# Sail winch servo for 950 mm radio-controlled yachts

**Who needs it and why**
- Owners and builders of 950 mm yachts. One winch pulls in and lets out the line to which both sheets are tied.
- We sell it inside boats and as a spare, so it must fit existing hulls without rework.

**What it is**
- A standard-size hobby servo whose shaft makes several turns under position control, with a line drum packed loose.

**Performance at 6 V**
- Travel: three turns (±540°), taking in at least 210 mm of line.
- Shaft: 0.2 N m lasting, 0.6 N m stalled, 515°/s unloaded.
- Line pull: 16 N lasting, 48 N stalled.
- Line comes to rest within 5 mm of the commanded place.
- At most 2 A when stalled.
- It survives a jammed sheet, and a drum pulled or wound past its travel.

**Must fit**
- Servo tray up to 3 mm thick: opening 41 × 20.5 mm, four screws on 9.5 × 49.5 mm.
- Shaft axis 10 mm from the case's end. 25-tooth spline, 5.9 mm across, with an M3 screw.
- Four 1.7 mm accessory screw holes on a 16.5 mm circle round the shaft.
- Three-wire receiver plug, 2.54 mm pitch; 4.8 to 6 V; pulse of 1 to 2 ms every 20 ms.

**Size and mass**
- At most 30 mm below the tray's top face, and 30 mm above it with the drum on.
- Drum at most 35 mm across.
- At most 65 g with drum and lead.

**Environment**
- Spray and bilge water, fresh or salt.

**Volume and maker**
- 10,000 a year, made under contract by a shop for small gears and plastic mouldings.
- A side slide in a mould needs a good reason.
- Assembly is by hand at a bench.

The designer's answer:

## What the pull and the travel fix

Three turns must take in 210 mm, so the line's centre must run at a radius of at least 210 / (3 × 2π) = 11.1 mm. At 0.2 N m, a 16 N pull allows at most 12.5 mm. Three turns of a 1 mm line barely fit the 3.8 mm groove, so one may ride on another, 1 mm further out.

I take a 22 mm core. The line runs at 11.5 mm, or at 12.5 mm where it rides, and three turns wind 3 × π × (22 + 1) = 217 mm. A 25 mm core would wind more, but a riding turn would pull only 0.2 / 0.014 = 14.3 N.

With the drum on, the line pulls 22.6 mm above the ears' underside. That overhang loads the shaft and bearings more than the torque does.

## A gear ratio with room for friction

The tray opening leaves room for a motor 15.5 mm across and 18 mm long. Its solder tabs end 0.6 mm above the cover's floor, so a motor 1 mm longer would need a deeper case. Wound for 11,200 rpm, it gives 7.2 mN m stalled at 1.5 A. The ratio would then have to lie between 128 and 130.5, with almost nothing left for friction. I therefore have it wound 1.1 times faster, with 9% fewer turns of thicker wire: 12,300 rpm and 7.9 mN m stalled at 1.8 A.

- Speed: 515°/s is 85.8 rpm, so the ratio is at most 12,300 / 85.8 = 143.
- Torque: at an assumed 65% efficiency, 0.6 N m needs at least 600 / (7.9 × 0.65) = 117.

The stages 12:50, 14:50, 18:46 and 12:41 give 129.9.

## Fitting the train between 20 mm walls

Inside the case joint the gear room is 15.9 mm wide. The 50-tooth wheels at module 0.3 are 15.4 mm across and leave 0.24 mm a side, so their axes must lie on the centre plane.

| Choice | Taken | Alternative and why it loses |
|---|---|---|
| Stages | Four | Three need about 5.1:1 each: 61 teeth on a 12-tooth pinion, 18.7 mm across |
| Module | 0.3, and 0.4 in the last stage | 0.4 throughout makes a 50-tooth wheel 20.6 mm across |
| Axes | One row; gears 1 and 3 share a pin | Staggered axes push the wheels into the walls |
| Position sensing | Endless potentiometer, geared 4.5:1 | A ten-turn potentiometer has stops, which an overwound drum would break; a one-turn magnetic sensor on the output shaft itself loses count when switched off |
| Case | Three mouldings with a deck in the middle one | Two leave no fixed deck between motor and gears, so the train could not be fitted and checked before closing |

Gear 2's axis is only 0.3 mm from the motor's. Its pin therefore stands on a hood over the motor pinion, and its wheel is a bell that reaches down round the hood.

## Teeth matched to their load

Stalled tooth force on each driven wheel, after losses, divided by face width and module shows where strength is needed:

| Stage | Force | Face | Load |
|---|---|---|---|
| 1 | 0.030 N m / 7.5 mm = 4.0 N | 1.4 mm | 9.5 MPa |
| 2 | 0.095 / 7.5 = 13 N | 1.5 mm | 28 MPa |
| 3 | 0.22 / 6.9 = 32 N | 1.8 mm | 59 MPa |
| 4 | 0.67 / 8.2 = 82 N | 3.4 mm | 60 MPa |

The first wheel can be acetal, which also runs quietly at the fast end. Brass serves the middle. At a form factor of about 0.4 their worst roots see 24 and 148 MPa, against yields of roughly 65 and 300 MPa. The last stage is steel on steel, because its small pinion sees the highest flank pressure, an estimated 1,200 MPa stalled. 42CrMo4 at 30 HRC bears little more, so the pinion must be hardened if a stall test pits it.

## Holding a shaft that is pulled sideways

The bearing centres are 13.2 mm apart, and the line pulls 13.15 mm above the upper one. Stalled with the line on the bare core, the winch pulls 0.67 / 0.0115 = 58 N, which puts 58 N on the lower bearing and 116 N on the upper. The last stage's tooth force, 82 / cos 20° = 87 N, can add 38 N to the lower or 49 N to the upper, depending on which way the line pulls. The upper is therefore 6 × 10 mm and the lower 5 × 8 mm. Their static ratings must still be checked against 165 N and 96 N.

The shaft is weakest at its seal groove, 4.9 mm across round a 3 mm thread. Bending there is 58 × 11.5 / 9.9 mm³ = 67 MPa. Torsion adds 34 MPa. Tripled for the notch, they combine to about 270 MPa, against a yield of roughly 650 MPa as sintered.

## Knowing where three turns are

A pinion on the shaft's lower end drives the potentiometer through a compound idler. ±540° becomes ±120° on a 330° track. The sensor sits under the output on the same axis, on a carrier screwed to the deck.

Backlash and idler play let the output turn about 7° before the wiper follows, an estimated 1.5 mm of line. An assumed 6 µs dead band adds 6.5°, or 1.4 mm.

There is no end stop. An overwound drum only turns the potentiometer on.

## Keeping water out, and getting into the tray

Each case joint has a lip with a 0.6 mm nitrile ring squeezed into a 0.46 mm rebate. The screws stand outside the ring. The shaft carries a 0.8 mm O-ring in a 0.65 mm gap, a 19% squeeze.

The lead's grommet stands 1.8 mm out of the end wall, which makes the foot 42.2 mm long against a 41 mm opening. It sits in the bottom cover, so the case tips in lead end first.

## Materials and processes at 10,000 a year

| Pieces | Material | Process | What it asks of the shape |
|---|---|---|---|
| Top case, middle case, bottom cover | PBT-GF30 | Injection moulding | Draft; no undercuts |
| Output gear | Stainless steel 17-4PH | Metal injection moulding, journals turned | Wheel, spline and feedback pinion in one |
| Third pinion | 42CrMo4 | Turned, hobbed | Knurled stem for its wheel |
| Other pinions; second and third wheels | Brass C360 | Turned, hobbed | Plain bores |
| First wheel, idler, potentiometer wheel | Acetal | Injection moulding | Sunk web for the gate |
| Feedback carrier | Acetal | Injection moulding | Windows beside the snap hooks |
| Drum | Acetal | Injection moulding, two slides | The groove cannot be drawn along the axis |
| Grommet | NBR | Rubber moulding | Wire holes formed by drawn pins |
| Motor pad | Foam | Die cut | Flat disc |
| Board | FR4 | Etched, reflowed | Cut corners to suit the room |

Bought: motor, potentiometer, two stainless ball bearings, hardened 2 mm pins, screws, seals and plug. The gear and moulding shop must still confirm that it can buy in the sintered output gear.

## Wires and control

The board lies beside the motor, between the cover's lip and ledges in the middle case. Three wires go to the potentiometer and two to the motor, long enough to solder with the board beside the case.

After 2 s of stall the controller cuts the motor to 26%, meant to hold the rated pull. A new command or a slipping drum brings back full drive.

## Building and opening it

1. Fit the feedback unit and the motor into the middle case from below; screw both from the gear side.
2. Press in the lower bearing and pins. Add gear 1, gear 2, the output gear and gear 3, greased, with the potentiometer at mid travel.
3. Fit the upper bearing, O-ring, seal and top case.
4. Thread and solder the lead, seat the board, and close the cover with four 2 × 32 screws.

The carrier's screws lie under the output gear, so replacing the potentiometer means lifting out gear 3 and the output gear.

## Check against the brief

| Target | Verdict |
|---|---|
| Three turns, 210 mm of line | Met: 217 mm |
| 515°/s unloaded | To be tested: 6 × 12,300 / 129.9 = 568°/s from the motor's speed, which leaves 53°/s for friction in the gears and seal, or a drag of 7.9 × 53 / 568 = 0.7 mN m at the motor. The 11,200 rpm winding would leave 2°/s. Stall current rises with the square of speed, so if friction takes more, 2 A allows √(2 / 1.5) = 1.15 times that winding's speed instead of 1.1, with more heat and tooth load, and only from motors sorted by stall current. The bearings must then be checked for a stalled pull of 7.2 × 1.15 × 129.9 × 0.65 / 11.5 = 61 N |
| 0.6 N m and 48 N stalled | To be tested: 7.9 × 129.9 × 0.65 = 667 mN m, or 0.67 N m, at the assumed 65%, and 0.667 / 0.0125 = 53 N where a 1 mm line rides on an earlier turn. The bearings must be checked for the 58 N that the bare core gives |
| 0.2 N m and 16 N lasting | Heat to be tested. A turn that rides on another pulls at 11 + 1.5 = 12.5 mm, which gives 0.2 / 0.0125 = 16 N with nothing to spare; the pull is to be measured with the line wound on |
| Line within 5 mm | To be tested: about 3 mm estimated, before the potentiometer's linearity error. That leaves 2 mm, or 0.6% of the track, and 2% is common, so the controller must store each potentiometer's measured curve; this isn't shown yet |
| 2 A stalled | Not shown: 1.5 × 1.1² = 1.8 A, to be measured, but windings vary by about 10%, so the motor must be bought to a limit below 2 A. The motor also heats faster in the 2 s before the controller cuts it back |
| Jammed sheet | To be tested; the holding level needs confirming on samples |
| Drum past its travel | No end stop loads the teeth, but pulling the drum round against the powered motor is to be tested. Beyond about ±740° the winch can settle 4.5 turns away, and the line must be rewound. Whether that counts as surviving must be settled with the brief's author |
| Tray | Screws met: four 4.6 mm holes on 9.5 × 49.5 mm. Width met only as drawn: 20.4 mm in 20.5, only 0.05 mm a side, so moulding must hold it, to an upper limit still to be set for the middle case and cover. Tipping the grommet past a 3 mm tray is to be tested |
| Shaft position, spline, M3 thread, accessory holes, plug | Met: 20.2 − 10.2 = 10 mm from the end; 25 teeth, 5.9 mm across; M3, 6.5 mm deep; four 1.7 mm holes on a 16.5 mm circle; three contacts at 2.54 mm |
| 4.8 to 6 V, pulse of 1 to 2 ms | To be tested with the programmed board |
| 30 mm below, 30 mm above | Met: 27.0 and 25.6 mm |
| Drum 35 mm | Met: 31.5 mm |
| 65 g | Estimated 55 g, to be weighed |
| Spray and bilge water | To be tested; no rating claimed. The spline is exposed, and 420 may rust in salt water, so the output gear is moulded in 17-4PH stainless. That is softer than hardened 420, so its teeth need a stall test |

Other trade-offs:
- Holding a load draws current, since there is no brake.
- At 4.8 V stall torque falls to about 0.53 N m.
- The gear centres must hold ±0.03 mm, so the moulds' core pins are set after the first shots.
- Outside the seal rebate the top case's wall is only 0.5 mm, over a height of 0.46 mm; the moulder must confirm that it fills.

design.py (build123d, millimetres) builds the pieces and their assembly, and ends with product, the parts list, where each made piece names the folder of its shop programs. Its other words: bodies: what moves as one, the first standing still; joins: how the copies of a body hold; joints: a tree, each at 0 in the pose drawn; couples: gears, screws, belts and cables; cables: drawn only; order: each copy with the way it comes from, and how far; show: about six seconds of the product at work; beside: lies by the product; yearly: how many are made in a year; spec: the ratings, loads, sizes and flows of such a product; drives: what moves each axis; tools: tool points with their payload; tolerances: datums, sizes and fits that matter, by piece. Part 1 of 2:

FILE: design.py
"""Sail winch servo for a 950 mm radio-controlled yacht, with its drum packed loose.

x runs across the case and y along it toward the output. Heights in the case are measured
from the upper seam, which is also the underside of the ears.
"""
import math
from collections import namedtuple

from build123d import *


# Case outside
WIDTH, LENGTH, CORNER = 20, 40.4, 0.7
DRAFT, WALL, EDGE, COVE = 0.5, 1.2, 0.3, 0.5
MIDDLE_HEIGHT, COVER_HEIGHT, COVER_DRAFT, COVER_EDGE = 22.4, 3.4, 3, 0.7
EAR_LENGTH, EAR_THICK, EAR_CORNER = 58.6, 2.5, 2
EAR_HOLE, EAR_PITCH = 4.6, (9.5, 49.5)  # standard servo tray
NOTCH_RADIUS, NOTCH_DEPTH, NOTCH_BLEND = 4.5, 1.5, 3
SHOULDER, STEP, STEP_INSET = 8.9, 0.2, 0.5
ROOF, ROOF_WIDTH, ROOF_RADIUS = 11.2, 17.6, 10.1
ROOF_END, ROOF_SLOPE, ROOF_LEAN, ROOF_BLEND = -15, 1.4, 0.25, 2
LABEL_WIDTH, LABEL_LENGTH, LABEL_CORNER, LABEL_DEPTH = 16.2, 11.8, 0.6, 0.2
LABEL_Y, DIMPLE_D, DIMPLE_DEPTH = -7.7, 2.5, 0.3
PLATFORM, PLATFORM_D, RING, RING_D = 12.3, 13.6, 12.5, 11.6
BOSS_TOP, BOSS_D, BOSS_BORE, BOSS_CIRCLE = 14.4, 3.6, 1.7, 16.5
OUTPUT_Y, SHAFT_HOLE = 10.2, 6.2

# Case joints: a lip with a seal ring round it, and the screws outside the ring
ROOM, ROOM_CORNER = WIDTH / 2 - WALL, 2
LIP_HEIGHT, LIP_THICK, LIP_PLAY = 1, 0.8, 0.05
SEAL_CORD, REBATE_WIDTH, REBATE_HEIGHT = 0.6, 0.7, 0.46
SCREW_PITCH, SCREW_CLEAR, SCREW_PILOT, PILOT_DEPTH = (16, 36.4), 2.2, 1.6, 7.6
HEAD_RECESS, HEAD_RECESS_D = 0.5, 5
Screw = namedtuple("Screw", "d length head_d head_h point")
CASE_SCREW = Screw(2, 32, 3.8, 1.7, 1.6)
CARRIER_SCREW = Screw(1.7, 8, 3.2, 1.4, 1.3)
MOTOR_SCREW = Screw(1.6, 4, 3.2, 1.3, 0.2)
SEAM = CASE_SCREW.head_h - HEAD_RECESS + COVER_HEIGHT + MIDDLE_HEIGHT
SPREAD = MIDDLE_HEIGHT * math.tan(math.radians(DRAFT))
COVER_FLOOR, TRAY_END = WALL - COVER_HEIGHT, OUTPUT_Y + ROOM - LIP_PLAY - LIP_THICK  # inside the cover: below the lower seam, and along y

# Gear train, 130 : 1, and feedback train, 4.5 : 1
Teeth = namedtuple("Teeth", "module count shift backlash")
MOTOR_PINION, FIRST_WHEEL = Teeth(0.3, 12, 0.3, 0.03), Teeth(0.3, 50, -0.3, 0.04)
FIRST_PINION, SECOND_WHEEL = Teeth(0.3, 14, 0.3, 0.04), Teeth(0.3, 50, -0.3, 0.03)
SECOND_PINION, THIRD_WHEEL = Teeth(0.3, 18, 0.3, 0.04), Teeth(0.3, 46, -0.3, 0.03)
THIRD_PINION, OUTPUT_WHEEL = Teeth(0.4, 12, 0.4, 0.03), Teeth(0.4, 41, -0.4, 0.05)
FEEDBACK_PINION, IDLER_WHEEL = Teeth(0.3, 12, 0.4, 0.02), Teeth(0.3, 30, -0.4, 0.03)
IDLER_PINION, POT_WHEEL = Teeth(0.3, 15, 0.3, 0.02), Teeth(0.3, 27, -0.3, 0.02)
PRESSURE_ANGLE = 20


def centres(pinion, wheel):
    return pinion.module * (pinion.count + wheel.count) / 2


def tip_d(teeth):
    return teeth.module * (teeth.count + 2 + 2 * teeth.shift)


CENTRE_Y = OUTPUT_Y - centres(THIRD_PINION, OUTPUT_WHEEL)
SECOND_Y = CENTRE_Y - centres(FIRST_PINION, SECOND_WHEEL)
MOTOR_Y = CENTRE_Y - centres(MOTOR_PINION, FIRST_WHEEL)
IDLER_Y = OUTPUT_Y - centres(FEEDBACK_PINION, IDLER_WHEEL)
FEEDBACK_RATIO = IDLER_WHEEL.count / FEEDBACK_PINION.count * POT_WHEEL.count / IDLER_PINION.count
TRAVEL, POT_TRACK = 540, 330  # degrees: the output's to each side, and the whole track of the potentiometer, which has no end stops

# Gear pins and the stack of gears on them
PIN_D, LONG_PIN, SHORT_PIN = 2, 14, 8  # hardened and ground to h6, pressed in at the foot and carried in a socket at the head
PIN_TIGHT, PIN_LOCATING, PIN_SLIP, PIN_REAMED, PIN_MOULDED, PIN_BOSS = 1.98, 2.02, 2.06, 2.03, 2.04, 3.6
SEAT_POSITION = 0.06  # diameter of the zone, measured from the centre pin
PIN_SEAT_BAND, WIDE_SEAT_BAND = 0.01, 0.02  # plus or minus, on the diameter that a ground core pin leaves
LEAD_IN, END_PLAY, PASSING = 0.3, 0.25, 0.4  # PASSING: between the faces of two gears that overlap
DECK_TOP, DECK_BOTTOM = -2.5, -3.8
CENTRE_PIN_AT, SECOND_PIN_AT, SOCKET_TOP = -4.1, 1.8, 10.15
FIRST_AT, FIRST_STEM, FIRST_FACE, FIRST_PINION_FACE = -2.2, 1.5, 1.4, 2.3
FIRST_BORE, FIRST_STEM_D = 3.3, 3.38
FIRST_WEB, IDLER_WEB, POT_WEB, GATE_RECESS = (5.8, 12), (3.8, 6.8), (4.2, 6.4), 0.4  # inner and outer diameters of the sunk webs
HOOD_CEILING, HOOD_ROOF, HOOD_TOP = 0, 1.1, 3.6
HOOD_D, HOOD_BORE, HOOD_TAPER, HOOD_CLEAR = 7.1, 5.1, 4, 0.25
SECOND_FACE, BELL_D, BELL_BORE, BELL_FLOOR = 1.5, 10.4, 8.5, 1.6
THIRD_PINION_FACE, THIRD_FACE, THIRD_STEM = 4.35, 1.8, 2.05
STEM_BORE, STEM_D, STEM_CHAMFER, KNURL_RISE = 3.8, 3.85, 0.15, 0.06  # a stem's diameter is over the crests of its knurl
FIRST_TOP = FIRST_AT + FIRST_STEM
SECOND_AT, THIRD_AT = FIRST_TOP + PASSING, FIRST_TOP + FIRST_PINION_FACE
BELL_DEPTH = HOOD_TOP - SECOND_AT
GEARS_TOP = THIRD_AT + THIRD_PINION_FACE + THIRD_STEM
SECOND_PINION_FACE = GEARS_TOP - HOOD_TOP - BELL_FLOOR
SOCKET_AT = GEARS_TOP + END_PLAY

# Output gear
SPLINE_D, SPLINE_ROOT, SPLINE_TEETH = 5.9, 5.3, 25  # 25-tooth servo spline
SPLINE_AT, SHAFT_TOP, SPLINE_CHAMFER = 12.3, 16.7, 0.45
THREAD_D, COUNTERSINK = 3, 3.6  # M3 drum screw
TAP_DRILL, THREAD_DEPTH, DRILL_DEPTH = 2.5, 6.5, 9
OUTPUT_WHEEL_AT, OUTPUT_FACE, WEB_RECESS, WEB_D = 2.05, 3.4, 0.6, 12.8
NECK_D, HUB_D, HUB_AT, FEEDBACK_FROM, FEEDBACK_TO = 5.4, 6.5, 0.6, -7.8, -5.3

# Bearings and shaft seal
Bearing = namedtuple("Bearing", "bore outside width")
UPPER_BEARING, LOWER_BEARING = Bearing(6, 10, 2.5), Bearing(5, 8, 2.5)  # MR106, MR85ZZ
RACE, SEAT_FIT = 0.5, 0.03  # the lower outer ring is pressed into the deck; the top case slides over the upper one
JOURNAL_PLAY, JOURNAL_LEAD_IN, RELIEF_WIDTH, RELIEF_DEPTH = 0.01, 0.2, 0.5, 0.1  # the journals are a push fit in the inner rings
UPPER_JOURNAL, LOWER_JOURNAL = UPPER_BEARING.bore - JOURNAL_PLAY, LOWER_BEARING.bore - JOURNAL_PLAY
HUB_TOP, SHAFT_PLAY, BEARING_RELIEF = 8.2, 0.2, 0.1
UPPER_BEARING_AT, LOWER_BEARING_AT = HUB_TOP, DECK_TOP - LOWER_BEARING.width
BEARING_SHOULDER = UPPER_BEARING_AT + UPPER_BEARING.width + SHAFT_PLAY
ORING_CORD, GROOVE_D, GROOVE_AT, GROOVE_WIDTH = 0.8, 4.9, 11.1, 1.05  # the ring is squeezed by 19% and fills 74% of its groove
SEAL_LEAD_IN, SEAL_LEAD_ANGLE = 0.35, 30

# Motor
MOTOR_D, MOTOR_LENGTH, MOTOR_AT = 15.5, 18, -4.8
MOTOR_BOSS_D, MOTOR_SEAT, MOTOR_BOSS, REAR_BOSS_D, REAR_BOSS = 6, 6.04, 1.2, 5, 0.5
MOTOR_SHAFT_D, MOTOR_HOLES, MOTOR_TABS, TAB_LENGTH = 2, 11, 11, 1.2
PINION_AT, PINION_FACE, KNURL_D = -3.2, 2.8, 2.04
PAD_D, PAD_THICK = 8, 2

# Feedback unit
CARRIER_AT, CARRIER_THICK, CARRIER_FLATS = -12.3, 1.2, 14.8
POST_X, POST_Y, POST_D = 6.2, -2.8, 3.6
POST_SCREW_CLEAR = 2.1  # the idler's pin locates the carrier
POST_PILOT, POST_PILOT_DEPTH, SCREW_PAD = 1.35, 6.7, -1.7
IDLER_AT, IDLER_HEIGHT, FEEDBACK_FACE, IDLER_PIN_AT = -9.8, 3.6, 1.4, -11.7
POT_SIDE, POT_HEIGHT, POT_BOSS_D, POT_BOSS = 11, 4.5, 6, 1.4
POT_SHAFT_D, POT_FLAT, POT_WHEEL_AT, POT_HUB_D, POT_HUB = 3, 1, -10.7, 4.8, 1.1
POT_SHAFT_FIT, POT_BOSS_PLAY, POT_STOP = 0.08, 0.02, 7.5
LUG_PITCH, LUG_LENGTH, LUG_DROP = 2.54, 1.2, 3.9
HOOK_Y, HOOK_WIDTH, HOOK_THICK, HOOK_BARB, HOOK_TIP, HOOK_TAPER = 1.1, 3, 0.9, 0.4, 1.1, 3

# Board, with its pads for the wires as (x, y)
BOARD_THICK, BOARD_FROM, BOARD_TO, BOARD_PLAY = 0.8, -0.9, 17.9, 0.15
BOARD_AT = LIP_HEIGHT - MIDDLE_HEIGHT
BOARD_TOP = BOARD_AT + BOARD_THICK
LEDGE_X, LEDGE_YS, LEDGE_PLAY, RIB = 7.8, (1.5, 12.5), 0.2, 0.8
LEAD_DRILL, WIRE_DRILL = 1, 0.7
LEAD_PADS = [(k * 2.3, 13) for k in (1, 0, -1)]
POT_PADS = [(k * LUG_PITCH, 0.6) for k in (-1, 0, 1)]
MOTOR_PADS = [(k * MOTOR_TABS / 2, 0.6) for k in (-1, 1)]

# Lead and plug
WIRE_D, MOTOR_WIRE_D, POT_WIRE_D = 1.4, 0.9, 0.7
LEAD_AT = COVER_FLOOR / 2 - MIDDLE_HEIGHT  # it leaves through the cover, so that the case tips into a 41 x 20.5 tray lead end first
GROMMET_WIDTH, GROMMET_FLANGE, GROMMET_LAP, GROMMET_NOSE = 6.2, 0.8, 0.6, 1
NOTCH_TAPER, GROMMET_SQUEEZE = 3, 0.2  # on all four sides
LOOP_HALF, LOOP_PITCH, POT_BEND, MOTOR_BEND, MOTOR_LOOP_Y = 7, 0.9, 2.2, 2.7, 6  # service loops of the inner wires
WIRE_HOLE, WIRE_PITCH = 1.2, 1.8  # the ribbon is split, and each wire is squeezed in a hole of its own
PLUG_WIDTH, PLUG_NOSE_WIDTH, PLUG_LENGTH, PLUG_THICK, PLUG_REAR, PLUG_STEP = 8, 7.7, 14.2, 2.6, 5.6, 0.4
PLUG_PITCH, CONTACT_SIDE, CONTACT_AT, CONTACT_LENGTH = 2.54, 1.4, 2.5, 10.9  # receiver header, 2.54 pitch
PLUG_PLANE = Plane((13.3, 14.4, 16.1), x_dir=(0.3, -0.35, 0.89), z_dir=(-0.95, -0.23, 0.23))
# The middle wire, twice round the case: x, y, height above the floor, and the ribbon's lean from upright
LEAD_WAY = [(-2, 27.5, 4, 60), (-7.5, 28.5, 5.4, 20), (-12, 24, 7.2, 0), (-12, 14, 9.5, 0), (-11.5, 0, 12.5, 0), (-12, -13, 14.8, 0),
            (-11.5, -19.3, 15.2, 0), (-6.5, -22.8, 15.6, 0), (0, -23.2, 16.6, 0), (6.5, -22.8, 18.2, 0), (11.6, -19, 18.2, 0), (13.2, -11, 15.6, 0),
            (13.9, -2.5, 12.2, 5), (14.2, 5, 10.7, 10), (14.1, 12, 9.9, 15), (12.8, 19.3, 9.2, 15),
            (8.5, 24, 10.6, 0), (0, 25, 12.4, 0), (-8, 24.5, 13, 0), (-13.2, 19, 13, 0), (-13.8, 5, 11, 0), (-14, -10, 9, 0),
            (-13.6, -18.5, 7.9, 10), (-8.5, -23.5, 6.6, 15), (-2.5, -24.7, 6.6, 15), (3.5, -24.6, 8.1, 15), (8.8, -22.8, 10.2, 10), (11.8, -17.7, 11.4, 5),
            (11.7, -10.5, 11.2, 5), (11.9, -3.5, 11.6, 10), (12.5, 3.5, 12.6, 15)]

# Drum, lying hub upward. In the boat it is turned over on to the spline and held by an M3 x 6 screw, which is left out
DRUM_AT = (43.5, 3.5)
OUTER_FLANGE_D, INNER_FLANGE_D, DRUM_HEIGHT, RIM_THICK, FLANGE_THICK = 31.5, 30.6, 6, 0.8, 1.1
CORE_D, DRUM_CROWN, DRUM_HUB_D, DRUM_HUB = 22, 1.1, 9.2, 5
SOCKET_DEPTH, SOCKET_PLAY, DRUM_HOLE = 3.2, 0.04, 3.3
DRUM_WEB, DRUM_RECESS_D, DRUM_RIBS, LINE_HOLE = 1.8, 6.2, 6, 1.5
LINE_AT = SHAFT_TOP - SOCKET_DEPTH + DRUM_HUB + DRUM_CROWN + DRUM_HEIGHT / 2  # where the line pulls when the drum is on

UP = (Align.CENTER, Align.CENTER, Align.MIN)
DOWN = (Align.CENTER, Align.CENTER, Align.MAX)
CUT = Mode.SUBTRACT


# Outlines and features that several pieces share

def tan(degrees):
    return math.tan(math.radians(degrees))


def polar(radius, degrees):
    return radius * math.cos(math.radians(degrees)), radius * math.sin(math.radians(degrees))


def level(height):
    return Plane.XY.offset(height)


def peg(d, root, tip, taper=0, mode=Mode.ADD):
    """A round boss, or the hole that a core pin leaves: d across at its tip, wider toward its root."""
    length = abs(tip - root)
    radii = (d / 2 + length * tan(taper), d / 2)
    with Locations((0, 0, min(root, tip))):
        if taper:
            Cone(*(radii if tip > root else radii[::-1]), length, align=UP, mode=mode)
        else:
            Cylinder(d / 2, length, align=UP, mode=mode)


def socket(d, mouth, floor, lead_in=LEAD_IN):
    """A plain seat with a chamfer at its mouth."""
    peg(d, mouth, floor, mode=CUT)
    peg(d, mouth, mouth + math.copysign(lead_in, floor - mouth), 45, CUT)


def case_outline(grow=0):
    with BuildSketch() as outline:
        RectangleRounded(WIDTH + 2 * grow, LENGTH + 2 * grow, CORNER + grow)
    return outline.sketch


def foot_outline():
    """The lower seam. Draft widens the case toward it, but leaves it no longer than the top case: the ears cover the difference."""
    with BuildSketch() as outline:
        RectangleRounded(WIDTH + 2 * SPREAD, LENGTH, CORNER + SPREAD)
    return outline.sketch


def room_outline(grow=0):
    """The sealed room: its corners are cut off to pass inside the case screws."""
    half = ROOM + grow
    with BuildSketch() as outline:
        Rectangle(2 * half, 2 * (OUTPUT_Y + half))
        chamfer(outline.vertices(), half * (1 - tan(22.5)))
        fillet(outline.vertices(), ROOM_CORNER + grow)
    return outline.sketch


def gear_outline(teeth):
    """Involute spur teeth; the first points along +x."""
    module, count, shift, backlash = teeth
    pitch = module * count / 2
    base, root, tip = pitch * math.cos(math.radians(PRESSURE_ANGLE)), pitch - module * (1.25 - shift), tip_d(teeth) / 2
    thickness = module * (math.pi / 2 + 2 * shift * tan(PRESSURE_ANGLE)) - backlash

    def involute(radius):
        angle = math.acos(min(base / radius, 1))
        return math.tan(angle) - angle

    def flank(radius, middle, side):
        return polar(radius, middle + side * math.degrees(thickness / (2 * pitch) + involute(pitch) - involute(radius)))

    foot = base if base > root + 0.05 else root
    with BuildLine() as tooth:
        for side in (-1, 1):
            ThreePointArc(*[flank(radius, 0, side) for radius in (foot, (foot + tip) / 2, tip)])
            if foot > root:
                Line(flank(root, 0, side), flank(foot, 0, side))
        Line(flank(tip, 0, -1), flank(tip, 0, 1))
        Line(flank(root, 0, 1), flank(root, 360 / count, -1))
    with BuildSketch() as outline:
        make_face([edge.rotate(Axis.Z, 360 * k / count) for k in range(count) for edge in tooth.edges()])
    return outline.sketch


def spline_outline(play=0):
    tooth = [(SPLINE_ROOT, -0.42), (SPLINE_D, -0.12), (SPLINE_D, 0.12), (SPLINE_ROOT, 0.42)]
    with BuildSketch() as outline:
        Polygon(*[polar((d + play) / 2, 360 * (k + share) / SPLINE_TEETH) for k in range(SPLINE_TEETH) for d, share in tooth], align=None)
    return outline.sketch


def edges_at(part, height):
    return part.edges().filter_by(lambda e: abs(e.bounding_box().min.Z - height) < 1e-4 and abs(e.bounding_box().max.Z - height) < 1e-4)


def hollow(outline, mouth, floor, taper=DRAFT, cove=COVE):
    """The room that a core leaves, with a radius round its floor."""
    with BuildPart() as room:
        extrude(level(mouth) * outline, floor - mouth, taper=taper)
        fillet(edges_at(room, floor), cove)
    return room.part


def lip():
    """The locating lip of a case joint, with its lead-in."""
    with BuildPart() as ring:
        extrude(room_outline(-LIP_PLAY), LIP_HEIGHT)
        chamfer(edges_at(ring, LIP_HEIGHT), LEAD_IN)
    return ring.part


def deck(width, start, end, bottom, top):
    """The roof's straight part: width and start hold at the top, and it spreads toward the bottom."""
    with BuildPart() as block:
        for height, wider, longer in ((bottom, ROOF_LEAN, ROOF_SLOPE), (top, 0, 0)):
            with BuildSketch(level(height)), Locations((0, end)):
                Rectangle(width + 2 * wider, end - start + longer, align=(Align.CENTER, Align.MAX))
        loft(ruled=True)
    return block.part


# Case

def top_skin():
    """The outer body of the top case, without its ears."""
    with BuildPart() as roof:
        add(deck(ROOF_WIDTH, ROOF_END, OUTPUT_Y, SHOULDER, ROOF))
        with Locations((0, OUTPUT_Y)):
            peg(2 * ROOF_RADIUS, SHOULDER, ROOF, 2)
        fillet(roof.edges().filter_by(lambda e: e.bounding_box().size.Z > 1 and 0 < e.center().Y < OUTPUT_Y - 1), ROOF_BLEND)
        fillet(edges_at(roof, ROOF), EDGE)
        extrude(roof.faces().sort_by(Axis.Z)[0], 2 * EDGE)
        extrude(case_outline(), BOSS_TOP, taper=DRAFT, mode=Mode.INTERSECT)
    with BuildPart() as turret:
        with BuildSketch(level(ROOF - 1)) as plan, Locations((0, OUTPUT_Y)):
            Circle(PLATFORM_D / 2)
            with PolarLocations(BOSS_CIRCLE / 2, 4):
                Circle(BOSS_D / 2)
            fillet(plan.vertices().filter_by(lambda v: min(abs(v.X), abs(v.Y - OUTPUT_Y)) > 0.1), 1)
        extrude(amount=PLATFORM - ROOF + 1)
        with Locations((0, OUTPUT_Y)):
            peg(RING_D, PLATFORM, RING)
            with PolarLocations(BOSS_CIRCLE / 2, 4):
                peg(BOSS_D, PLATFORM, BOSS_TOP)
        fillet(edges_at(turret, BOSS_TOP), EDGE)
        extrude(case_outline(), BOSS_TOP + 1, taper=DRAFT, mode=Mode.INTERSECT)
    with BuildPart() as skin:
        extrude(case_outline(), SHOULDER, taper=DRAFT)
        fillet(edges_at(skin, SHOULDER), EDGE)
        extrude(level(SHOULDER) * case_outline(-STEP_INSET), STEP)
        add(roof.part)
        add(turret.part)
    return skin.part


def ear_plate():
    with BuildPart() as ears:
        with BuildSketch() as plan:
            RectangleRounded(WIDTH, EAR_LENGTH, EAR_CORNER)
            with GridLocations(1, EAR_LENGTH + 2 * (NOTCH_RADIUS - NOTCH_DEPTH), 1, 2):
                Circle(NOTCH_RADIUS, mode=CUT)
            fillet(plan.vertices().filter_by(lambda v: 1 < abs(v.X) < NOTCH_RADIUS), NOTCH_BLEND)
        extrude(amount=EAR_THICK)
        draft(ears.faces().filter_by(lambda face: abs(face.normal_at().Z) < 0.1), Plane.XY, DRAFT)
        with GridLocations(*EAR_PITCH, 2, 2):
            peg(EAR_HOLE, EAR_THICK, 0, DRAFT, CUT)
        fillet(edges_at(ears, EAR_THICK), 0.15)
    return ears.part


def make_top_case():
    ceiling, roof_inside = SHOULDER + STEP - WALL, ROOF - LABEL_DEPTH - WALL
    with BuildPart() as attic:
        add(deck(ROOF_WIDTH - 2 * WALL, ROOF_END + WALL / 2, OUTPUT_Y, ceiling, roof_inside))
        with Locations((0, OUTPUT_Y)):
            peg(2 * (ROOM - COVE - 0.1), ceiling, roof_inside, 2)
        extrude(level(ceiling) * room_outline(-COVE), roof_inside - ceiling, taper=1, mode=Mode.INTERSECT)
        fillet(edges_at(attic, roof_inside), EDGE)
    with BuildPart() as case:
        add(top_skin())
        add(ear_plate())
        with BuildSketch(level(ROOF)), Locations((0, LABEL_Y)):
            RectangleRounded(LABEL_WIDTH, LABEL_LENGTH, LABEL_CORNER)
        extrude(amount=-LABEL_DEPTH, mode=CUT)
        with Locations((0, LABEL_Y)):
            peg(DIMPLE_D - 2 * DIMPLE_DEPTH, ROOF - LABEL_DEPTH, ROOF - LABEL_DEPTH - DIMPLE_DEPTH, 45, CUT)
            peg(0.8, ROOF - LABEL_DEPTH - DIMPLE_DEPTH, ROOF - LABEL_DEPTH - 0.1, 20)
        with Locations((0, OUTPUT_Y)), PolarLocations(BOSS_CIRCLE / 2, 4):
            peg(BOSS_BORE, BOSS_TOP, ROOF, DRAFT, CUT)

        # Gear room and seal rebate
        add(hollow(room_outline(), 0, ceiling, cove=EDGE), mode=CUT)
        extrude(room_outline(REBATE_WIDTH), REBATE_HEIGHT, mode=CUT)
        add(attic.part, mode=CUT)

        # Bearing boss with its ribs, and the bore in which the shaft seal runs
        with Locations((0, OUTPUT_Y)):
            peg(UPPER_BEARING.outside + 2 * WALL, roof_inside, SOCKET_AT, 2)
            with Locations((0, 0, SOCKET_AT + LEAD_IN)), PolarLocations(ROOM - WALL, 3, 0, 180, endpoint=True):
                Box(3 * WALL, RIB, WALL + LEAD_IN, align=UP)
            socket(UPPER_BEARING.outside, SOCKET_AT, BEARING_SHOULDER)
            peg(UPPER_BEARING.outside - 2 * RACE, BEARING_SHOULDER, BEARING_SHOULDER + BEARING_RELIEF, mode=CUT)
            peg(SHAFT_HOLE, BEARING_SHOULDER, RING, mode=CUT)
            peg(SHAFT_HOLE, BEARING_SHOULDER + BEARING_RELIEF, BEARING_SHOULDER + BEARING_RELIEF + SEAL_LEAD_IN, SEAL_LEAD_ANGLE, CUT)

        # Sockets of the gear pins and pilots of the case screws
        with Locations((0, CENTRE_Y), (0, SECOND_Y)):
            peg(PIN_BOSS + LEAD_IN, roof_inside, SOCKET_AT, 2)
            socket(PIN_SLIP, SOCKET_AT, SOCKET_TOP)
        with GridLocations(*SCREW_PITCH, 2, 2):
            peg(SCREW_PILOT - 0.1, 0, PILOT_DEPTH, DRAFT, CUT)
            peg(SCREW_PILOT, 0, LEAD_IN, 45, CUT)
    return case.part


def hood():
    """Stands over the motor pinion, open toward the first gear, and carries the second pin."""
    with BuildPart() as cap:
        with Locations((0, MOTOR_Y)):
            peg(HOOD_D, DECK_TOP, HOOD_ROOF, 2)
        with Locations((0, SECOND_Y)):
            peg(PIN_BOSS, HOOD_CEILING, HOOD_TOP)
        with Locations((0, CENTRE_Y)):
            peg(tip_d(FIRST_WHEEL) + 2 * HOOD_CLEAR, HOOD_TOP, DECK_TOP, DRAFT, CUT)
    return cap.part


def make_middle_case():
    bottom = -MIDDLE_HEIGHT
    with BuildPart() as case:
        extrude(level(bottom) * foot_outline(), MIDDLE_HEIGHT, taper=DRAFT)
        chamfer(edges_at(case, 0), 0.1)

        # Lip, gear tray, motor room and seal rebate
        add(lip())
        add(hollow(room_outline(-LIP_PLAY - LIP_THICK), LIP_HEIGHT, DECK_TOP, 0, EDGE), mode=CUT)
        add(hollow(room_outline(), bottom, DECK_BOTTOM), mode=CUT)
        extrude(level(bottom) * room_outline(REBATE_WIDTH), REBATE_HEIGHT, mode=CUT)
        with GridLocations(*SCREW_PITCH, 2, 2):
            peg(SCREW_CLEAR, 0, bottom / 2, DRAFT, CUT)
            peg(SCREW_CLEAR, bottom, bottom / 2, DRAFT, CUT)

        # Motor seat with its ribs, and the hood
        add(hood())
        with BuildSketch(level(MOTOR_AT)), Locations((0, MOTOR_Y)):
            Rectangle(2 * ROOM + RIB, RIB)
            Rectangle(RIB, 2 * (OUTPUT_Y + ROOM + MOTOR_Y) + RIB)
        extrude(amount=DECK_BOTTOM - MOTOR_AT)
        with Locations((0, MOTOR_Y)):
            peg(MOTOR_BOSS_D + 2 * WALL, DECK_BOTTOM, MOTOR_AT, 1)
            with GridLocations(MOTOR_HOLES, 1, 2, 1):
                peg(PIN_BOSS, DECK_BOTTOM, MOTOR_AT, 1)
                peg(MOTOR_SCREW.d + 0.2, MOTOR_AT, DECK_TOP, DRAFT, CUT)
            socket(MOTOR_SEAT, MOTOR_AT, MOTOR_AT + MOTOR_BOSS + 0.1)
            peg(HOOD_BORE, MOTOR_AT, HOOD_CEILING, HOOD_TAPER, CUT)
        with Locations((0, SECOND_Y)):
            socket(PIN_TIGHT, HOOD_TOP, SECOND_PIN_AT, 0.2)

        # Lower bearing boss and the spine that holds the centre and idler pins
        with BuildSketch(level(DECK_BOTTOM)), Locations((0, (CENTRE_Y + IDLER_Y) / 2)):
            SlotCenterToCenter(IDLER_Y - CENTRE_Y, PIN_BOSS + LEAD_IN, rotation=90)
        extrude(amount=MOTOR_AT - DECK_BOTTOM)
        with Locations((0, OUTPUT_Y)):
            peg(LOWER_BEARING.outside + 2 * RIB, DECK_BOTTOM, LOWER_BEARING_AT - RIB)
        with Locations((0, IDLER_Y)):
            peg(PIN_BOSS, DECK_BOTTOM, IDLER_AT + IDLER_HEIGHT + END_PLAY)
            socket(PIN_LOCATING, IDLER_AT + IDLER_HEIGHT + END_PLAY, IDLER_PIN_AT + SHORT_PIN + END_PLAY)
        with Locations((0, CENTRE_Y)):
            peg(PIN_BOSS, DECK_TOP, FIRST_AT)
            socket(PIN_TIGHT, FIRST_AT, CENTRE_PIN_AT, 0.2)
        with Locations((0, OUTPUT_Y)):
            socket(LOWER_BEARING.outside - SEAT_FIT, DECK_TOP, LOWER_BEARING_AT)
            peg(LOWER_BEARING.outside - 2 * RACE, LOWER_BEARING_AT - RIB, LOWER_BEARING_AT, mode=CUT)

        # Seats of the feedback carrier
        with Locations((0, OUTPUT_Y + POST_Y)), GridLocations(2 * POST_X, 1, 2, 1):
            peg(CARRIER_SCREW.head_d + RIB, DECK_TOP, SCREW_PAD)
            peg(POST_SCREW_CLEAR, DECK_BOTTOM, SCREW_PAD, mode=CUT)

        # Ledges over the board, and stops at its end
        ribs = [(y, BOARD_TOP + LEDGE_PLAY) for y in LEDGE_YS] + [(BOARD_FROM - BOARD_PLAY - RIB / 2, BOARD_AT + BOARD_PLAY)]
        for y, end in ribs:
            taper = (DECK_BOTTOM - end) * tan(DRAFT)
            with BuildSketch(level(DECK_BOTTOM)), Locations((0, y)), GridLocations(2 * LEDGE_X + 1.5, 1, 2, 1):
                Rectangle(1.5 + 2 * taper, RIB + 2 * taper)
            extrude(amount=end - DECK_BOTTOM, taper=DRAFT)
    return case.part


def grommet_notch(grow=0):
    """Through the cover's end wall and lip, down to its floor."""
    floor = COVER_FLOOR - grow
    foot, head = (GROMMET_WIDTH / 2 + grow + (height - floor) * tan(NOTCH_TAPER) for height in (floor, LIP_HEIGHT))
    with BuildPart() as notch:
        with BuildSketch(Plane.XZ.offset(GROMMET_FLANGE - TRAY_END)):
            Polygon((-foot, floor), (foot, floor), (head, LIP_HEIGHT), (-head, LIP_HEIGHT), align=None)
        extrude(amount=TRAY_END - GROMMET_FLANGE - LENGTH / 2 - WALL)
    return notch.part


def cover_tray():
    return hollow(room_outline(-LIP_PLAY - LIP_THICK), LIP_HEIGHT, COVER_FLOOR, 1)


def make_bottom_cover():
    """Its origin lies in the lower seam."""
    with BuildPart() as cover:
        extrude(foot_outline(), -COVER_HEIGHT, taper=COVER_DRAFT)
        fillet(edges_at(cover, -COVER_HEIGHT), COVER_EDGE)
        with GridLocations(*SCREW_PITCH, 2, 2):
            peg(HEAD_RECESS_D, -COVER_HEIGHT, HEAD_RECESS - COVER_HEIGHT, mode=CUT)
            peg(SCREW_CLEAR, 0, -COVER_HEIGHT, DRAFT, CUT)
        # Lip, tray and the grommet's notch
        add(lip())
        add(cover_tray(), mode=CUT)
        add(grommet_notch(), mode=CUT)
    return cover.part


def make_grommet():
    """It fills the cover's notch and makes up its lip, so that the case seal runs on over it. Its origin is the cover's"""
    outside, middle = LENGTH / 2, LEAD_AT + MIDDLE_HEIGHT
    with BuildPart() as inner_flange:
        with Locations((0, TRAY_END - GROMMET_FLANGE, LIP_HEIGHT - LEAD_IN)):
            Box(GROMMET_WIDTH + 4 * GROMMET_LAP, WALL, COVER_HEIGHT, align=(Align.CENTER, Align.MIN, Align.MAX))
        add(cover_tray(), mode=Mode.INTERSECT)
    with BuildPart() as grommet:
        extrude(level(GROMMET_SQUEEZE) * foot_outline(), -COVER_HEIGHT)
        extrude(room_outline(REBATE_WIDTH), GROMMET_SQUEEZE, mode=CUT)
        extrude(room_outline(-LIP_PLAY), LIP_HEIGHT - LEAD_IN)
        add(grommet_notch(GROMMET_SQUEEZE), mode=Mode.INTERSECT)
        add(inner_flange.part)
        with BuildSketch(Plane.XZ.offset(-outside)), Locations((0, GROMMET_SQUEEZE)):
            RectangleRounded(GROMMET_WIDTH + 4 * GROMMET_LAP, GROMMET_SQUEEZE - COVER_FLOOR + GROMMET_LAP, EDGE, align=(Align.CENTER, Align.MAX))
        extrude(amount=-GROMMET_FLANGE)
        with BuildSketch(Plane.XZ.offset(-outside - GROMMET_FLANGE)), Locations((0, middle)):
            SlotCenterToCenter(2 * WIRE_PITCH, WIRE_HOLE + 2 * GROMMET_LAP)
        extrude(amount=-GROMMET_NOSE, taper=NOTCH_TAPER)
        with BuildSketch(Plane.XZ.offset(-outside)), Locations((0, middle)), GridLocations(WIRE_PITCH, 1, 3, 1):
            Circle(WIRE_HOLE / 2)
        extrude(amount=5, both=True, mode=CUT)
    return grommet.part


def make_case_seal():
    """A thin O-ring as it lies stretched round a lip"""
    path = room_outline(SEAL_CORD / 2 - LIP_PLAY).wire()
    with BuildPart() as seal:
        with BuildSketch(Plane(path @ 0, z_dir=path % 0)):
            Circle(SEAL_CORD / 2)
        sweep(path=path)
    return seal.part


def make_shaft_seal():
    with BuildPart() as seal:
        Torus((GROOVE_D + ORING_CORD) / 2, ORING_CORD / 2)
    return seal.part


def make_motor_pad():
    with BuildPart() as pad:
        Cylinder(PAD_D / 2, PAD_THICK, align=UP)
    return pad.part


# Gears

def output_blank(stock=0):
    """The output gear as sintered; stock stands on the two journals and their shoulders. Its origin lies in the upper seam."""
    wheel_top = OUTPUT_WHEEL_AT + OUTPUT_FACE
    with BuildPart() as spline:
        extrude(level(SPLINE_AT) * spline_outline(), SHAFT_TOP - SPLINE_AT)
        peg(SPLINE_D - 2 * SPLINE_CHAMFER, SPLINE_AT, SHAFT_TOP, 45, Mode.INTERSECT)
    with BuildPart() as gear:
        # Wheel, hub, journals and feedback pinion
        extrude(level(OUTPUT_WHEEL_AT) * gear_outline(OUTPUT_WHEEL), OUTPUT_FACE)
        peg(WEB_D, OUTPUT_WHEEL_AT, OUTPUT_WHEEL_AT + WEB_RECESS, 20, CUT)
        peg(WEB_D, wheel_top, wheel_top - WEB_RECESS, 20, CUT)
        peg(HUB_D, HUB_AT, HUB_TOP + stock)
        peg(NECK_D, DECK_TOP - stock, HUB_AT)
        for d, shoulder, end, way in ((UPPER_JOURNAL, HUB_TOP, SPLINE_AT + JOURNAL_LEAD_IN, 1), (LOWER_JOURNAL, DECK_TOP, FEEDBACK_TO, -1)):
            corner = end - way * (JOURNAL_LEAD_IN + stock)
            peg(d + 2 * stock, shoulder, corner)
            peg(d - 2 * JOURNAL_LEAD_IN, corner, end, 45)
        extrude(level(FEEDBACK_FROM) * gear_outline(FEEDBACK_PINION), FEEDBACK_TO - FEEDBACK_FROM)
        add(spline.part)
    return gear.part


def make_output_gear():
    with BuildPart() as gear:
        add(output_blank())
        socket(THREAD_D, SHAFT_TOP, SHAFT_TOP - THREAD_DEPTH, (COUNTERSINK - THREAD_D) / 2)
        peg(TAP_DRILL, SHAFT_TOP, SHAFT_TOP - DRILL_DEPTH, mode=CUT)
        # The seal's groove, and a relief at each bearing's shoulder
        for root, start, width in ((GROOVE_D, GROOVE_AT, GROOVE_WIDTH), (UPPER_JOURNAL - 2 * RELIEF_DEPTH, HUB_TOP, RELIEF_WIDTH),
                                   (LOWER_JOURNAL - 2 * RELIEF_DEPTH, DECK_TOP, -RELIEF_WIDTH)):
            with BuildSketch(level(start)):
                Circle(HUB_D / 2)
                Circle(root / 2, mode=CUT)
            extrude(amount=width, mode=CUT)
    return gear.part


def sunk_web(diameters, face, way):
    """A shallow ring in a moulded wheel's face, which keeps the gate's vestige below that face."""
    with BuildPart() as ring:
        with BuildSketch(level(face)):
            Circle(diameters[1] / 2)
            Circle(diameters[0] / 2, mode=CUT)
        extrude(amount=way * GATE_RECESS, taper=10)
    return ring.part


def make_first_wheel():
    """Its origin lies in the face that seats on its pinion."""
    with BuildPart() as wheel:
        extrude(gear_outline(FIRST_WHEEL), FIRST_FACE)
        add(sunk_web(FIRST_WEB, 0, 1), mode=CUT)
        socket(FIRST_BORE, 0, FIRST_FACE, 0.2)
    return wheel.part


def make_second_wheel():
    """Bell-shaped, to reach down over the hood."""
    top = BELL_DEPTH + BELL_FLOOR
    with BuildPart() as wheel:
        extrude(gear_outline(SECOND_WHEEL), SECOND_FACE)
        peg(BELL_D, SECOND_FACE, top)
        socket(BELL_BORE, 0, BELL_DEPTH)
        peg(STEM_BORE, BELL_DEPTH, top, mode=CUT)
    return wheel.part


def make_third_wheel():
    with BuildPart() as wheel:
        extrude(gear_outline(THIRD_WHEEL), THIRD_FACE)
        socket(STEM_BORE, 0, THIRD_FACE, 0.2)
    return wheel.part


def stem_pinion(teeth, face, stem, stem_d):
    """A pinion whose knurled stem is pressed into its wheel."""
    with BuildPart() as pinion:
        peg(stem_d, face, face + stem)
        chamfer(edges_at(pinion, face + stem), STEM_CHAMFER)
        extrude(gear_outline(teeth), face)
        socket(PIN_REAMED, face + stem, 0, STEM_CHAMFER)
    return pinion.part


def make_first_pinion():
    return stem_pinion(FIRST_PINION, FIRST_PINION_FACE, FIRST_STEM, FIRST_STEM_D)


def make_second_pinion():
    return stem_pinion(SECOND_PINION, SECOND_PINION_FACE, BELL_FLOOR, STEM_D)


def make_third_pinion():
    return stem_pinion(THIRD_PINION, THIRD_PINION_FACE, THIRD_STEM, STEM_D)


def make_motor_pinion():
    with BuildPart() as pinion:
        extrude(gear_outline(MOTOR_PINION), PINION_FACE)
        socket(MOTOR_SHAFT_D, 0, PINION_FACE, 0.2)
    return pinion.part


def make_idler():
    with BuildPart() as gear:
        extrude(gear_outline(IDLER_PINION), IDLER_HEIGHT - FEEDBACK_FACE)
        extrude(level(IDLER_HEIGHT - FEEDBACK_FACE) * gear_outline(IDLER_WHEEL), FEEDBACK_FACE)
        add(sunk_web(IDLER_WEB, IDLER_HEIGHT, -1), mode=CUT)
        socket(PIN_MOULDED, IDLER_HEIGHT, 0, 0.2)
    return gear.part


def flatted(d, flat):
    with BuildSketch() as outline:
        Circle(d / 2)
        with Locations((flat, 0)):
            Rectangle(d, d, align=(Align.MIN, Align.CENTER), mode=CUT)
    return outline.sketch


def make_potentiometer_wheel():
    with BuildPart() as wheel:
        peg(POT_HUB_D, 0, POT_HUB)
        extrude(level(POT_HUB) * gear_outline(POT_WHEEL), FEEDBACK_FACE)
        add(sunk_web(POT_WEB, POT_HUB + FEEDBACK_FACE, -1), mode=CUT)
        extrude(flatted(POT_SHAFT_D - POT_SHAFT_FIT, POT_FLAT), POT_HUB + FEEDBACK_FACE, mode=CUT)
    return wheel.part


# Feedback carrier, board and drum

def hook_span(height):
    """The hook's width at a height in the carrier; it narrows toward its tip."""
    return HOOK_WIDTH + 2 * height * tan(HOOK_TAPER)


def hook_piece(profile):
    """A side profile (x, z) at both hooks, cut to their tapering width."""
    low, high = -POT_HEIGHT - 2 * HOOK_TIP, 2 * CARRIER_THICK
    with BuildPart() as pair:
        with BuildSketch(Plane.XZ.offset(-HOOK_Y)):
            Polygon(*profile, align=None)
        extrude(amount=HOOK_WIDTH, both=True)
        with BuildSketch(Plane.YZ), Locations((HOOK_Y, 0)):
            Polygon((-hook_span(low) / 2, low), (hook_span(low) / 2, low), (hook_span(high) / 2, high), (-hook_span(high) / 2, high), align=None)
        extrude(amount=WIDTH, mode=Mode.INTERSECT)
        mirror(about=Plane.YZ)
    return pair.part


def hook_windows():
    """The way of the steel that forms the hooks' barbs."""
    face, catch = POT_SIDE / 2 + 0.05, -POT_HEIGHT - 0.05
    return hook_piece([(face, catch), (face + 0.05, CARRIER_THICK), (face - 1, CARRIER_THICK), (face - HOOK_BARB, catch)])


def make_feedback_carrier():
    """Its origin lies on the output's axis, in the face that the potentiometer bears on"""
    face, catch = POT_SIDE / 2 + 0.05, -POT_HEIGHT - 0.05
    post_top, idler = DECK_BOTTOM - CARRIER_AT, (0, IDLER_Y - OUTPUT_Y)
    posts = [(POST_X, POST_Y), (-POST_X, POST_Y)]
    with BuildPart() as carrier:
        with BuildSketch():
            RegularPolygon(CARRIER_FLATS / 2, 8, major_radius=False, rotation=22.5)
            with Locations(idler, *posts):
                Circle(POST_D / 2 + LEAD_IN)
        extrude(amount=CARRIER_THICK)
        socket(POT_BOSS_D + POT_BOSS_PLAY, 0, CARRIER_THICK)
        with Locations(*posts):
            peg(POST_D, CARRIER_THICK, post_top, DRAFT)
            peg(POST_PILOT - 0.05, post_top, post_top - POST_PILOT_DEPTH, DRAFT, CUT)
        with Locations(idler):
            peg(PIN_BOSS + LEAD_IN, CARRIER_THICK, IDLER_AT - CARRIER_AT)
            socket(PIN_TIGHT, IDLER_AT - CARRIER_AT, IDLER_PIN_AT - CARRIER_AT)
        with GridLocations(1, POT_SIDE + HOOK_THICK, 1, 2):
            Box(POT_STOP, HOOK_THICK, 2, align=DOWN)
        add(hook_piece([(face - HOOK_BARB, catch), (face - HOOK_BARB, catch - 0.3), (face + 0.1, catch - HOOK_TIP), (face + HOOK_THICK - 0.05, catch - HOOK_TIP),
                        (face + HOOK_THICK + 0.05, 0), (face - HOOK_BARB, 0)]))
        add(hook_windows(), mode=CUT)
    return carrier.part


def board_corners(inset=0):
    half, end = ROOM - BOARD_PLAY - inset, BOARD_TO - inset
    start = OUTPUT_Y + half * tan(22.5)
    right = [(half, BOARD_FROM + inset), (half, start), (half - (end - start), end)]
    return right + [(-x, y) for x, y in right[::-1]]


def make_board():
    with BuildPart() as board:
        with BuildSketch():
            Polygon(*board_corners(), align=None)
            with Locations(*LEAD_PADS):
                Circle(LEAD_DRILL / 2, mode=CUT)
            with Locations(*POT_PADS, *MOTOR_PADS):
                Circle(WIRE_DRILL / 2, mode=CUT)
        extrude(amount=BOARD_THICK)
    return board.part


def drum_pockets():
    """They core out the drum between its hub and its winding face, and leave ribs"""
    with BuildPart() as pockets:
        with BuildSketch():
            Circle(CORE_D / 2 - WALL)
            Circle(DRUM_HUB_D / 2, mode=CUT)
            with PolarLocations(CORE_D / 4, DRUM_RIBS, 90):
                Rectangle(CORE_D / 2, RIB, mode=CUT)
        extrude(amount=DRUM_HEIGHT - FLANGE_THICK, taper=DRAFT)
        fillet(pockets.edges().filter_by(lambda e: e.bounding_box().max.Z > EDGE), COVE)
    return pockets.part


def make_drum():
    crown = DRUM_HEIGHT + DRUM_CROWN
    hub_top = crown + DRUM_HUB
    with BuildPart() as drum:
        with BuildSketch(Plane.XZ) as section:
            Polygon((0, 0), (OUTER_FLANGE_D / 2, 0), (OUTER_FLANGE_D / 2, RIM_THICK), (CORE_D / 2, FLANGE_THICK), (CORE_D / 2, DRUM_HEIGHT - FLANGE_THICK),
                    (INNER_FLANGE_D / 2, DRUM_HEIGHT - RIM_THICK), (INNER_FLANGE_D / 2, DRUM_HEIGHT), (DRUM_HUB_D / 2 + DRUM_HUB * tan(1), crown),
                    (DRUM_HUB_D / 2, hub_top), (0, hub_top), align=None)
            fillet(section.vertices().filter_by(lambda v: v.X > CORE_D / 2 + 1 and 0.1 < v.Y < DRUM_HEIGHT - 0.1), EDGE)
        revolve(axis=Axis.Z)
        extrude(level(hub_top) * spline_outline(SOCKET_PLAY), -SOCKET_DEPTH, mode=CUT)
        peg(SPLINE_ROOT - 0.1, hub_top, hub_top - 0.4, 45, CUT)
        peg(DRUM_HOLE, 0, hub_top, mode=CUT)
        fillet(edges_at(drum, hub_top - SOCKET_DEPTH).filter_by(GeomType.CIRCLE), EDGE)
        # Screw recess, pockets, and the hole through which the line is knotted
        peg(DRUM_RECESS_D, 0, hub_top - SOCKET_DEPTH - DRUM_WEB, 1, CUT)
        add(drum_pockets(), mode=CUT)
        with Locations(Plane.YZ.offset(CORE_D / 2 - WALL)), Locations((0, DRUM_HEIGHT / 2)):
            Cylinder(LINE_HOLE / 2, 3 * WALL, mode=CUT)
    return drum.part


# Bought parts

def make_screw(size):
    """Pan head with a cross recess."""
    with BuildPart() as screw:
        peg(size.head_d, 0, size.head_h)
        fillet(edges_at(screw, size.head_h), size.head_h / 2)
        with BuildSketch(level(size.head_h)):
            for angle in (0, 90):
                Rectangle(size.d, size.d / 4, rotation=angle)
        extrude(amount=-size.head_h * 0.6, mode=CUT)
        peg(size.d, 0, size.point - size.length)
        with Locations((0, 0, -size.length)):
            Cone(max(size.d / 2 - size.point, size.d / 10), size.d / 2, size.point, align=UP)
    return screw.part


def make_pin(length):
    with BuildPart() as pin:
        Cylinder(PIN_D / 2, length, align=UP)
        chamfer(pin.edges().filter_by(GeomType.CIRCLE), 0.2)
    return pin.part


def make_ring(inside, outside, width):
    with BuildPart() as ring:
        Cylinder(outside / 2, width, align=UP)
        Cylinder(inside / 2, width, align=UP, mode=CUT)
    return ring.part


def make_inner_ring(bearing):
    return make_ring(bearing.bore, bearing.bore + 2 * RACE, bearing.width)


def make_outer_ring(bearing):
    """With the balls and their cage, which stand back from the faces."""
    with BuildPart() as ring:
        add(make_ring(bearing.outside - 2 * RACE, bearing.outside, bearing.width))
        with Locations((0, 0, END_PLAY)):
            add(make_ring(bearing.bore + 2 * RACE + 0.06, bearing.outside, bearing.width - 2 * END_PLAY))
    return ring.part


def make_motor():
    """Its origin lies in the face that it is screwed by."""
    with BuildPart() as motor:
        Cylinder(MOTOR_D / 2, MOTOR_LENGTH, align=DOWN)
        fillet(motor.edges().filter_by(GeomType.CIRCLE), 0.5)
        peg(MOTOR_BOSS_D, 0, MOTOR_BOSS)
        peg(REAR_BOSS_D, -MOTOR_LENGTH, -MOTOR_LENGTH - REAR_BOSS)
        with Locations((0, 0, -MOTOR_LENGTH)), GridLocations(MOTOR_TABS, 1, 2, 1):
            Box(1.5, 0.3, TAB_LENGTH, align=DOWN)
        with GridLocations(MOTOR_HOLES, 1, 2, 1):
            peg(MOTOR_SCREW.d, 0, -2.5, mode=CUT)
        peg(MOTOR_SHAFT_D + 0.04, MOTOR_BOSS, 0.5 - MOTOR_LENGTH, mode=CUT)
        peg(MOTOR_D - 4.6, -3, 2.5 - MOTOR_LENGTH, mode=CUT)
    return motor.part

def make_motor_rotor():
    """The shaft's end is knurled for the pinion."""
    seat = PINION_AT - MOTOR_AT
    with BuildPart() as rotor:
        peg(KNURL_D, seat, seat + PINION_FACE)
        chamfer(edges_at(rotor, seat + PINION_FACE), LEAD_IN)
        peg(MOTOR_SHAFT_D, seat, 0.6 - MOTOR_LENGTH)
        peg(MOTOR_D - 5, -3.1, 2.6 - MOTOR_LENGTH)
    return rotor.part


def make_potentiometer():
    """Its origin lies in the face that bears on the carrier."""
    with BuildPart() as body:
        Box(POT_SIDE, POT_SIDE, POT_HEIGHT, align=DOWN)
        fillet(body.edges().filter_by(Axis.Z), 1)
        peg(POT_BOSS_D, 0, POT_BOSS)
        with Locations((0, -POT_SIDE / 2, -LUG_DROP)), GridLocations(LUG_PITCH, 1, 3, 1):
            Box(0.9, LUG_LENGTH, 0.3, align=(Align.CENTER, Align.MAX, Align.CENTER))
        peg(POT_SHAFT_D + 0.04, POT_BOSS, -3, mode=CUT)
        peg(POT_SIDE - 3, -1, -2.2, mode=CUT)
    return body.part


def make_potentiometer_shaft():
    seat = POT_WHEEL_AT - CARRIER_AT
    with BuildPart() as shaft:
        extrude(level(seat) * flatted(POT_SHAFT_D, POT_FLAT), POT_HUB + FEEDBACK_FACE)
        chamfer(edges_at(shaft, seat + POT_HUB + FEEDBACK_FACE), LEAD_IN)
        peg(POT_SHAFT_D, seat, -2.9)
        peg(POT_SIDE - 3.4, -1.1, -2.1)
    return shaft.part


def make_plug():
    """Its origin lies in the face where the wires enter; y runs toward the receiver."""
    with BuildPart() as plug:
        with Locations((0, 0, -PLUG_STEP / 2)):
            Box(PLUG_NOSE_WIDTH, PLUG_LENGTH, PLUG_THICK - PLUG_STEP, align=(Align.CENTER, Align.MIN, Align.CENTER))
        chamfer(plug.edges().filter_by(Axis.Y).group_by(Axis.Z)[-1], PLUG_STEP)  # these two edges key it in the receiver
        Box(PLUG_WIDTH, PLUG_REAR, PLUG_THICK, align=(Align.CENTER, Align.MIN, Align.CENTER))
        with Locations((0, 0, -PLUG_STEP / 2)), GridLocations(PLUG_PITCH, 1, 3, 1):
            Box(CONTACT_SIDE, CONTACT_AT + CONTACT_LENGTH, CONTACT_SIDE, align=(Align.CENTER, Align.MIN, Align.CENTER), mode=CUT)
            Box(CONTACT_SIDE + 0.5, CONTACT_AT, CONTACT_SIDE + 0.3, align=(Align.CENTER, Align.MIN, Align.CENTER), mode=CUT)
            Box(0.9, PLUG_LENGTH, 0.9, align=(Align.CENTER, Align.MIN, Align.CENTER), mode=CUT)
            with Locations((0, PLUG_REAR + 2)):
                Box(CONTACT_SIDE, 2.5, PLUG_THICK, align=UP, mode=CUT)  # latch window
    return plug.part


def make_plug_contact():
    """A crimp socket for a 0.64 square pin"""
    with BuildPart() as contact:
        Box(CONTACT_SIDE, CONTACT_LENGTH, CONTACT_SIDE, align=(Align.CENTER, Align.MIN, Align.CENTER))
        with Locations((0, CONTACT_LENGTH)):
            Box(0.7, 6, 0.7, align=(Align.CENTER, Align.MAX, Align.CENTER), mode=CUT)
        with Locations((0, PLUG_REAR + 2 - CONTACT_AT, CONTACT_SIDE / 2)):
            Box(0.8, 2.5, 0.3, align=UP)
    return contact.part


# Places

def at(y, height, turn=0, x=0):
    return Location((x, y, SEAM + height), (0, 0, turn))


def meshed(turn, teeth, mate, toward):
    """The turn of a mate that stands in the direction toward, so that its gaps face the teeth."""
    share = (toward - turn) * teeth.count / 360
    return (toward + 180 - (0.5 - share) * 360 / mate.count) % (360 / mate.count)


THIRD_TURN = meshed(0, OUTPUT_WHEEL, THIRD_PINION, -90)
SECOND_TURN = meshed(THIRD_TURN, THIRD_WHEEL, SECOND_PINION, -90)
FIRST_TURN = meshed(SECOND_TURN, SECOND_WHEEL, FIRST_PINION, 90)
MOTOR_TURN = meshed(FIRST_TURN, FIRST_WHEEL, MOTOR_PINION, -90)
IDLER_TURN = meshed(0, FEEDBACK_PINION, IDLER_WHEEL, -90)
POT_TURN = meshed(IDLER_TURN, IDLER_PINION, POT_WHEEL, 90)
FLIP = Rot(180, 0, 0)


def stop(point, direction):
    return ["case", [round(v, 3) for v in Vector(point)], [round(v, 4) for v in Vector(direction).normalized()]]


def lead_wire(side, pad):
    """One wire of the ribbon, from its pad through the grommet to its contact. side: 1 white, 0 red, -1 black."""
    height, along = SEAM + LEAD_AT, PLUG_PLANE.y_dir
    nose = LENGTH / 2 + GROMMET_FLANGE + GROMMET_NOSE
    mouth = PLUG_PLANE.from_local_coords((0, 0, -PLUG_STEP / 2))
    points = [Vector(0, nose, height), *[Vector(p[:3]) for p in LEAD_WAY], mouth]
    way = [stop((*pad, SEAM + BOARD_AT), (0, 1, -1.2)), stop((side * WIRE_PITCH, TRAY_END - GROMMET_FLANGE, height), (0, 1, 0)), stop((side * WIRE_PITCH, nose, height), (0, 1, 0))]
    for before, point, after, (*_, lean) in zip(points, points[1:], points[2:], LEAD_WAY):
        heading = ((point - before).normalized() + (after - point).normalized()).normalized()
        outward = heading.cross(Vector(0, 0, 1)).normalized()
        across = outward.cross(heading).rotate(Axis((0, 0, 0), heading), lean)
        way.append(stop(point + across * side * WIRE_D, heading))
    entry = mouth + PLUG_PLANE.x_dir * side * PLUG_PITCH
    return way + [stop(entry, along), stop(entry + along * CONTACT_AT, along)]


def motor_wire(side, pad):
    """32 long; the slack lies in a hairpin between the board and the cover's floor."""
    tab, low = SEAM + MOTOR_AT - MOTOR_LENGTH - TAB_LENGTH + MOTOR_WIRE_D / 2, SEAM - MIDDLE_HEIGHT + COVER_FLOOR + MOTOR_WIRE_D / 2 + END_PLAY
    return [stop((pad[0], MOTOR_Y, tab), (0, 1, 0)), stop((side * LOOP_HALF, BOARD_FROM, low), (0, 1, 0)), stop((side * LOOP_HALF, MOTOR_LOOP_Y, low), (0, 1, 0)),
            stop((side * (LOOP_HALF - MOTOR_BEND), MOTOR_LOOP_Y + MOTOR_BEND, low), (-side, 0, 0)), stop((side * (LOOP_HALF - 2 * MOTOR_BEND), MOTOR_LOOP_Y, low), (0, -1, 0)),
            stop((*pad, SEAM + BOARD_AT), (side, -0.5, 1))]


def pot_wire(side, pad):
    """38 long; the slack stands in one upright loop between the potentiometer and the motor."""
    lug_y, lug_z = OUTPUT_Y - POT_SIDE / 2 - LUG_LENGTH, SEAM + CARRIER_AT - LUG_DROP
    y, turn = lug_y - POT_BEND - (1 - side) * LOOP_PITCH, LOOP_HALF - POT_BEND
    loop = [(turn, 0, (1, 0, 0)), (LOOP_HALF, 1, (0, 0, 1)), (turn, 2, (-1, 0, 0)), (-turn, 2, (-1, 0, 0)), (-LOOP_HALF, 1, (0, 0, -1)), (-LOOP_HALF, 0, (0, 0, -1)),
            (-turn, -1, (1, 0, 0)), *[(pad[0] - POT_BEND, -1, (1, 0, 0))] * (side >= 0)]
    return [stop((pad[0], lug_y, lug_z), (0, -1, 0)), *[stop((x, y, lug_z + rise * POT_BEND), heading) for x, rise, heading in loop], stop((*pad, SEAM + BOARD_TOP), (0, pad[1] - y, -POT_BEND))]


if __name__ == "__main__":
    case_seal, short_pin, contact = make_case_seal(), make_pin(SHORT_PIN), make_plug_contact()
    case_screw, motor_screw, carrier_screw = make_screw(CASE_SCREW), make_screw(MOTOR_SCREW), make_screw(CARRIER_SCREW)
    assembly = Compound(children=[
        at(0, 0) * make_middle_case(),  # Middle case-1
        at(0, 0) * make_top_case(),  # Top case-1
        at(0, -MIDDLE_HEIGHT) * make_bottom_cover(),  # Bottom cover-1
        *[Pos(0, 0, CASE_SCREW.head_h) * place * FLIP * case_screw for place in GridLocations(*SCREW_PITCH, 2, 2)],  # Case screw
        *[at(0, seam + REBATE_HEIGHT / 2) * case_seal for seam in (0, -MIDDLE_HEIGHT)],  # Case seal
        at(OUTPUT_Y, GROOVE_AT + GROOVE_WIDTH / 2) * make_shaft_seal(),  # Shaft O-ring-1
        at(OUTPUT_Y, 0) * make_output_gear(),  # Output gear-1
        at(OUTPUT_Y, UPPER_BEARING_AT) * make_inner_ring(UPPER_BEARING),  # Upper bearing inner ring-1
        at(OUTPUT_Y, UPPER_BEARING_AT) * make_outer_ring(UPPER_BEARING),  # Upper bearing outer ring-1
        at(OUTPUT_Y, LOWER_BEARING_AT) * make_inner_ring(LOWER_BEARING),  # Lower bearing inner ring-1
        at(OUTPUT_Y, LOWER_BEARING_AT) * make_outer_ring(LOWER_BEARING),  # Lower bearing outer ring-1
        at(CENTRE_Y, CENTRE_PIN_AT) * make_pin(LONG_PIN),  # Centre pin-1
        *[at(y, height) * short_pin for y, height in ((SECOND_Y, SECOND_PIN_AT), (IDLER_Y, IDLER_PIN_AT))],  # Gear pin
        at(CENTRE_Y, THIRD_AT, THIRD_TURN) * make_third_pinion(),  # Third pinion-1
        at(CENTRE_Y, THIRD_AT + THIRD_PINION_FACE, THIRD_TURN) * make_third_wheel(),  # Third wheel-1
        at(SECOND_Y, GEARS_TOP, SECOND_TURN) * FLIP * make_second_pinion(),  # Second pinion-1
        at(SECOND_Y, SECOND_AT, SECOND_TURN) * make_second_wheel(),  # Second wheel-1
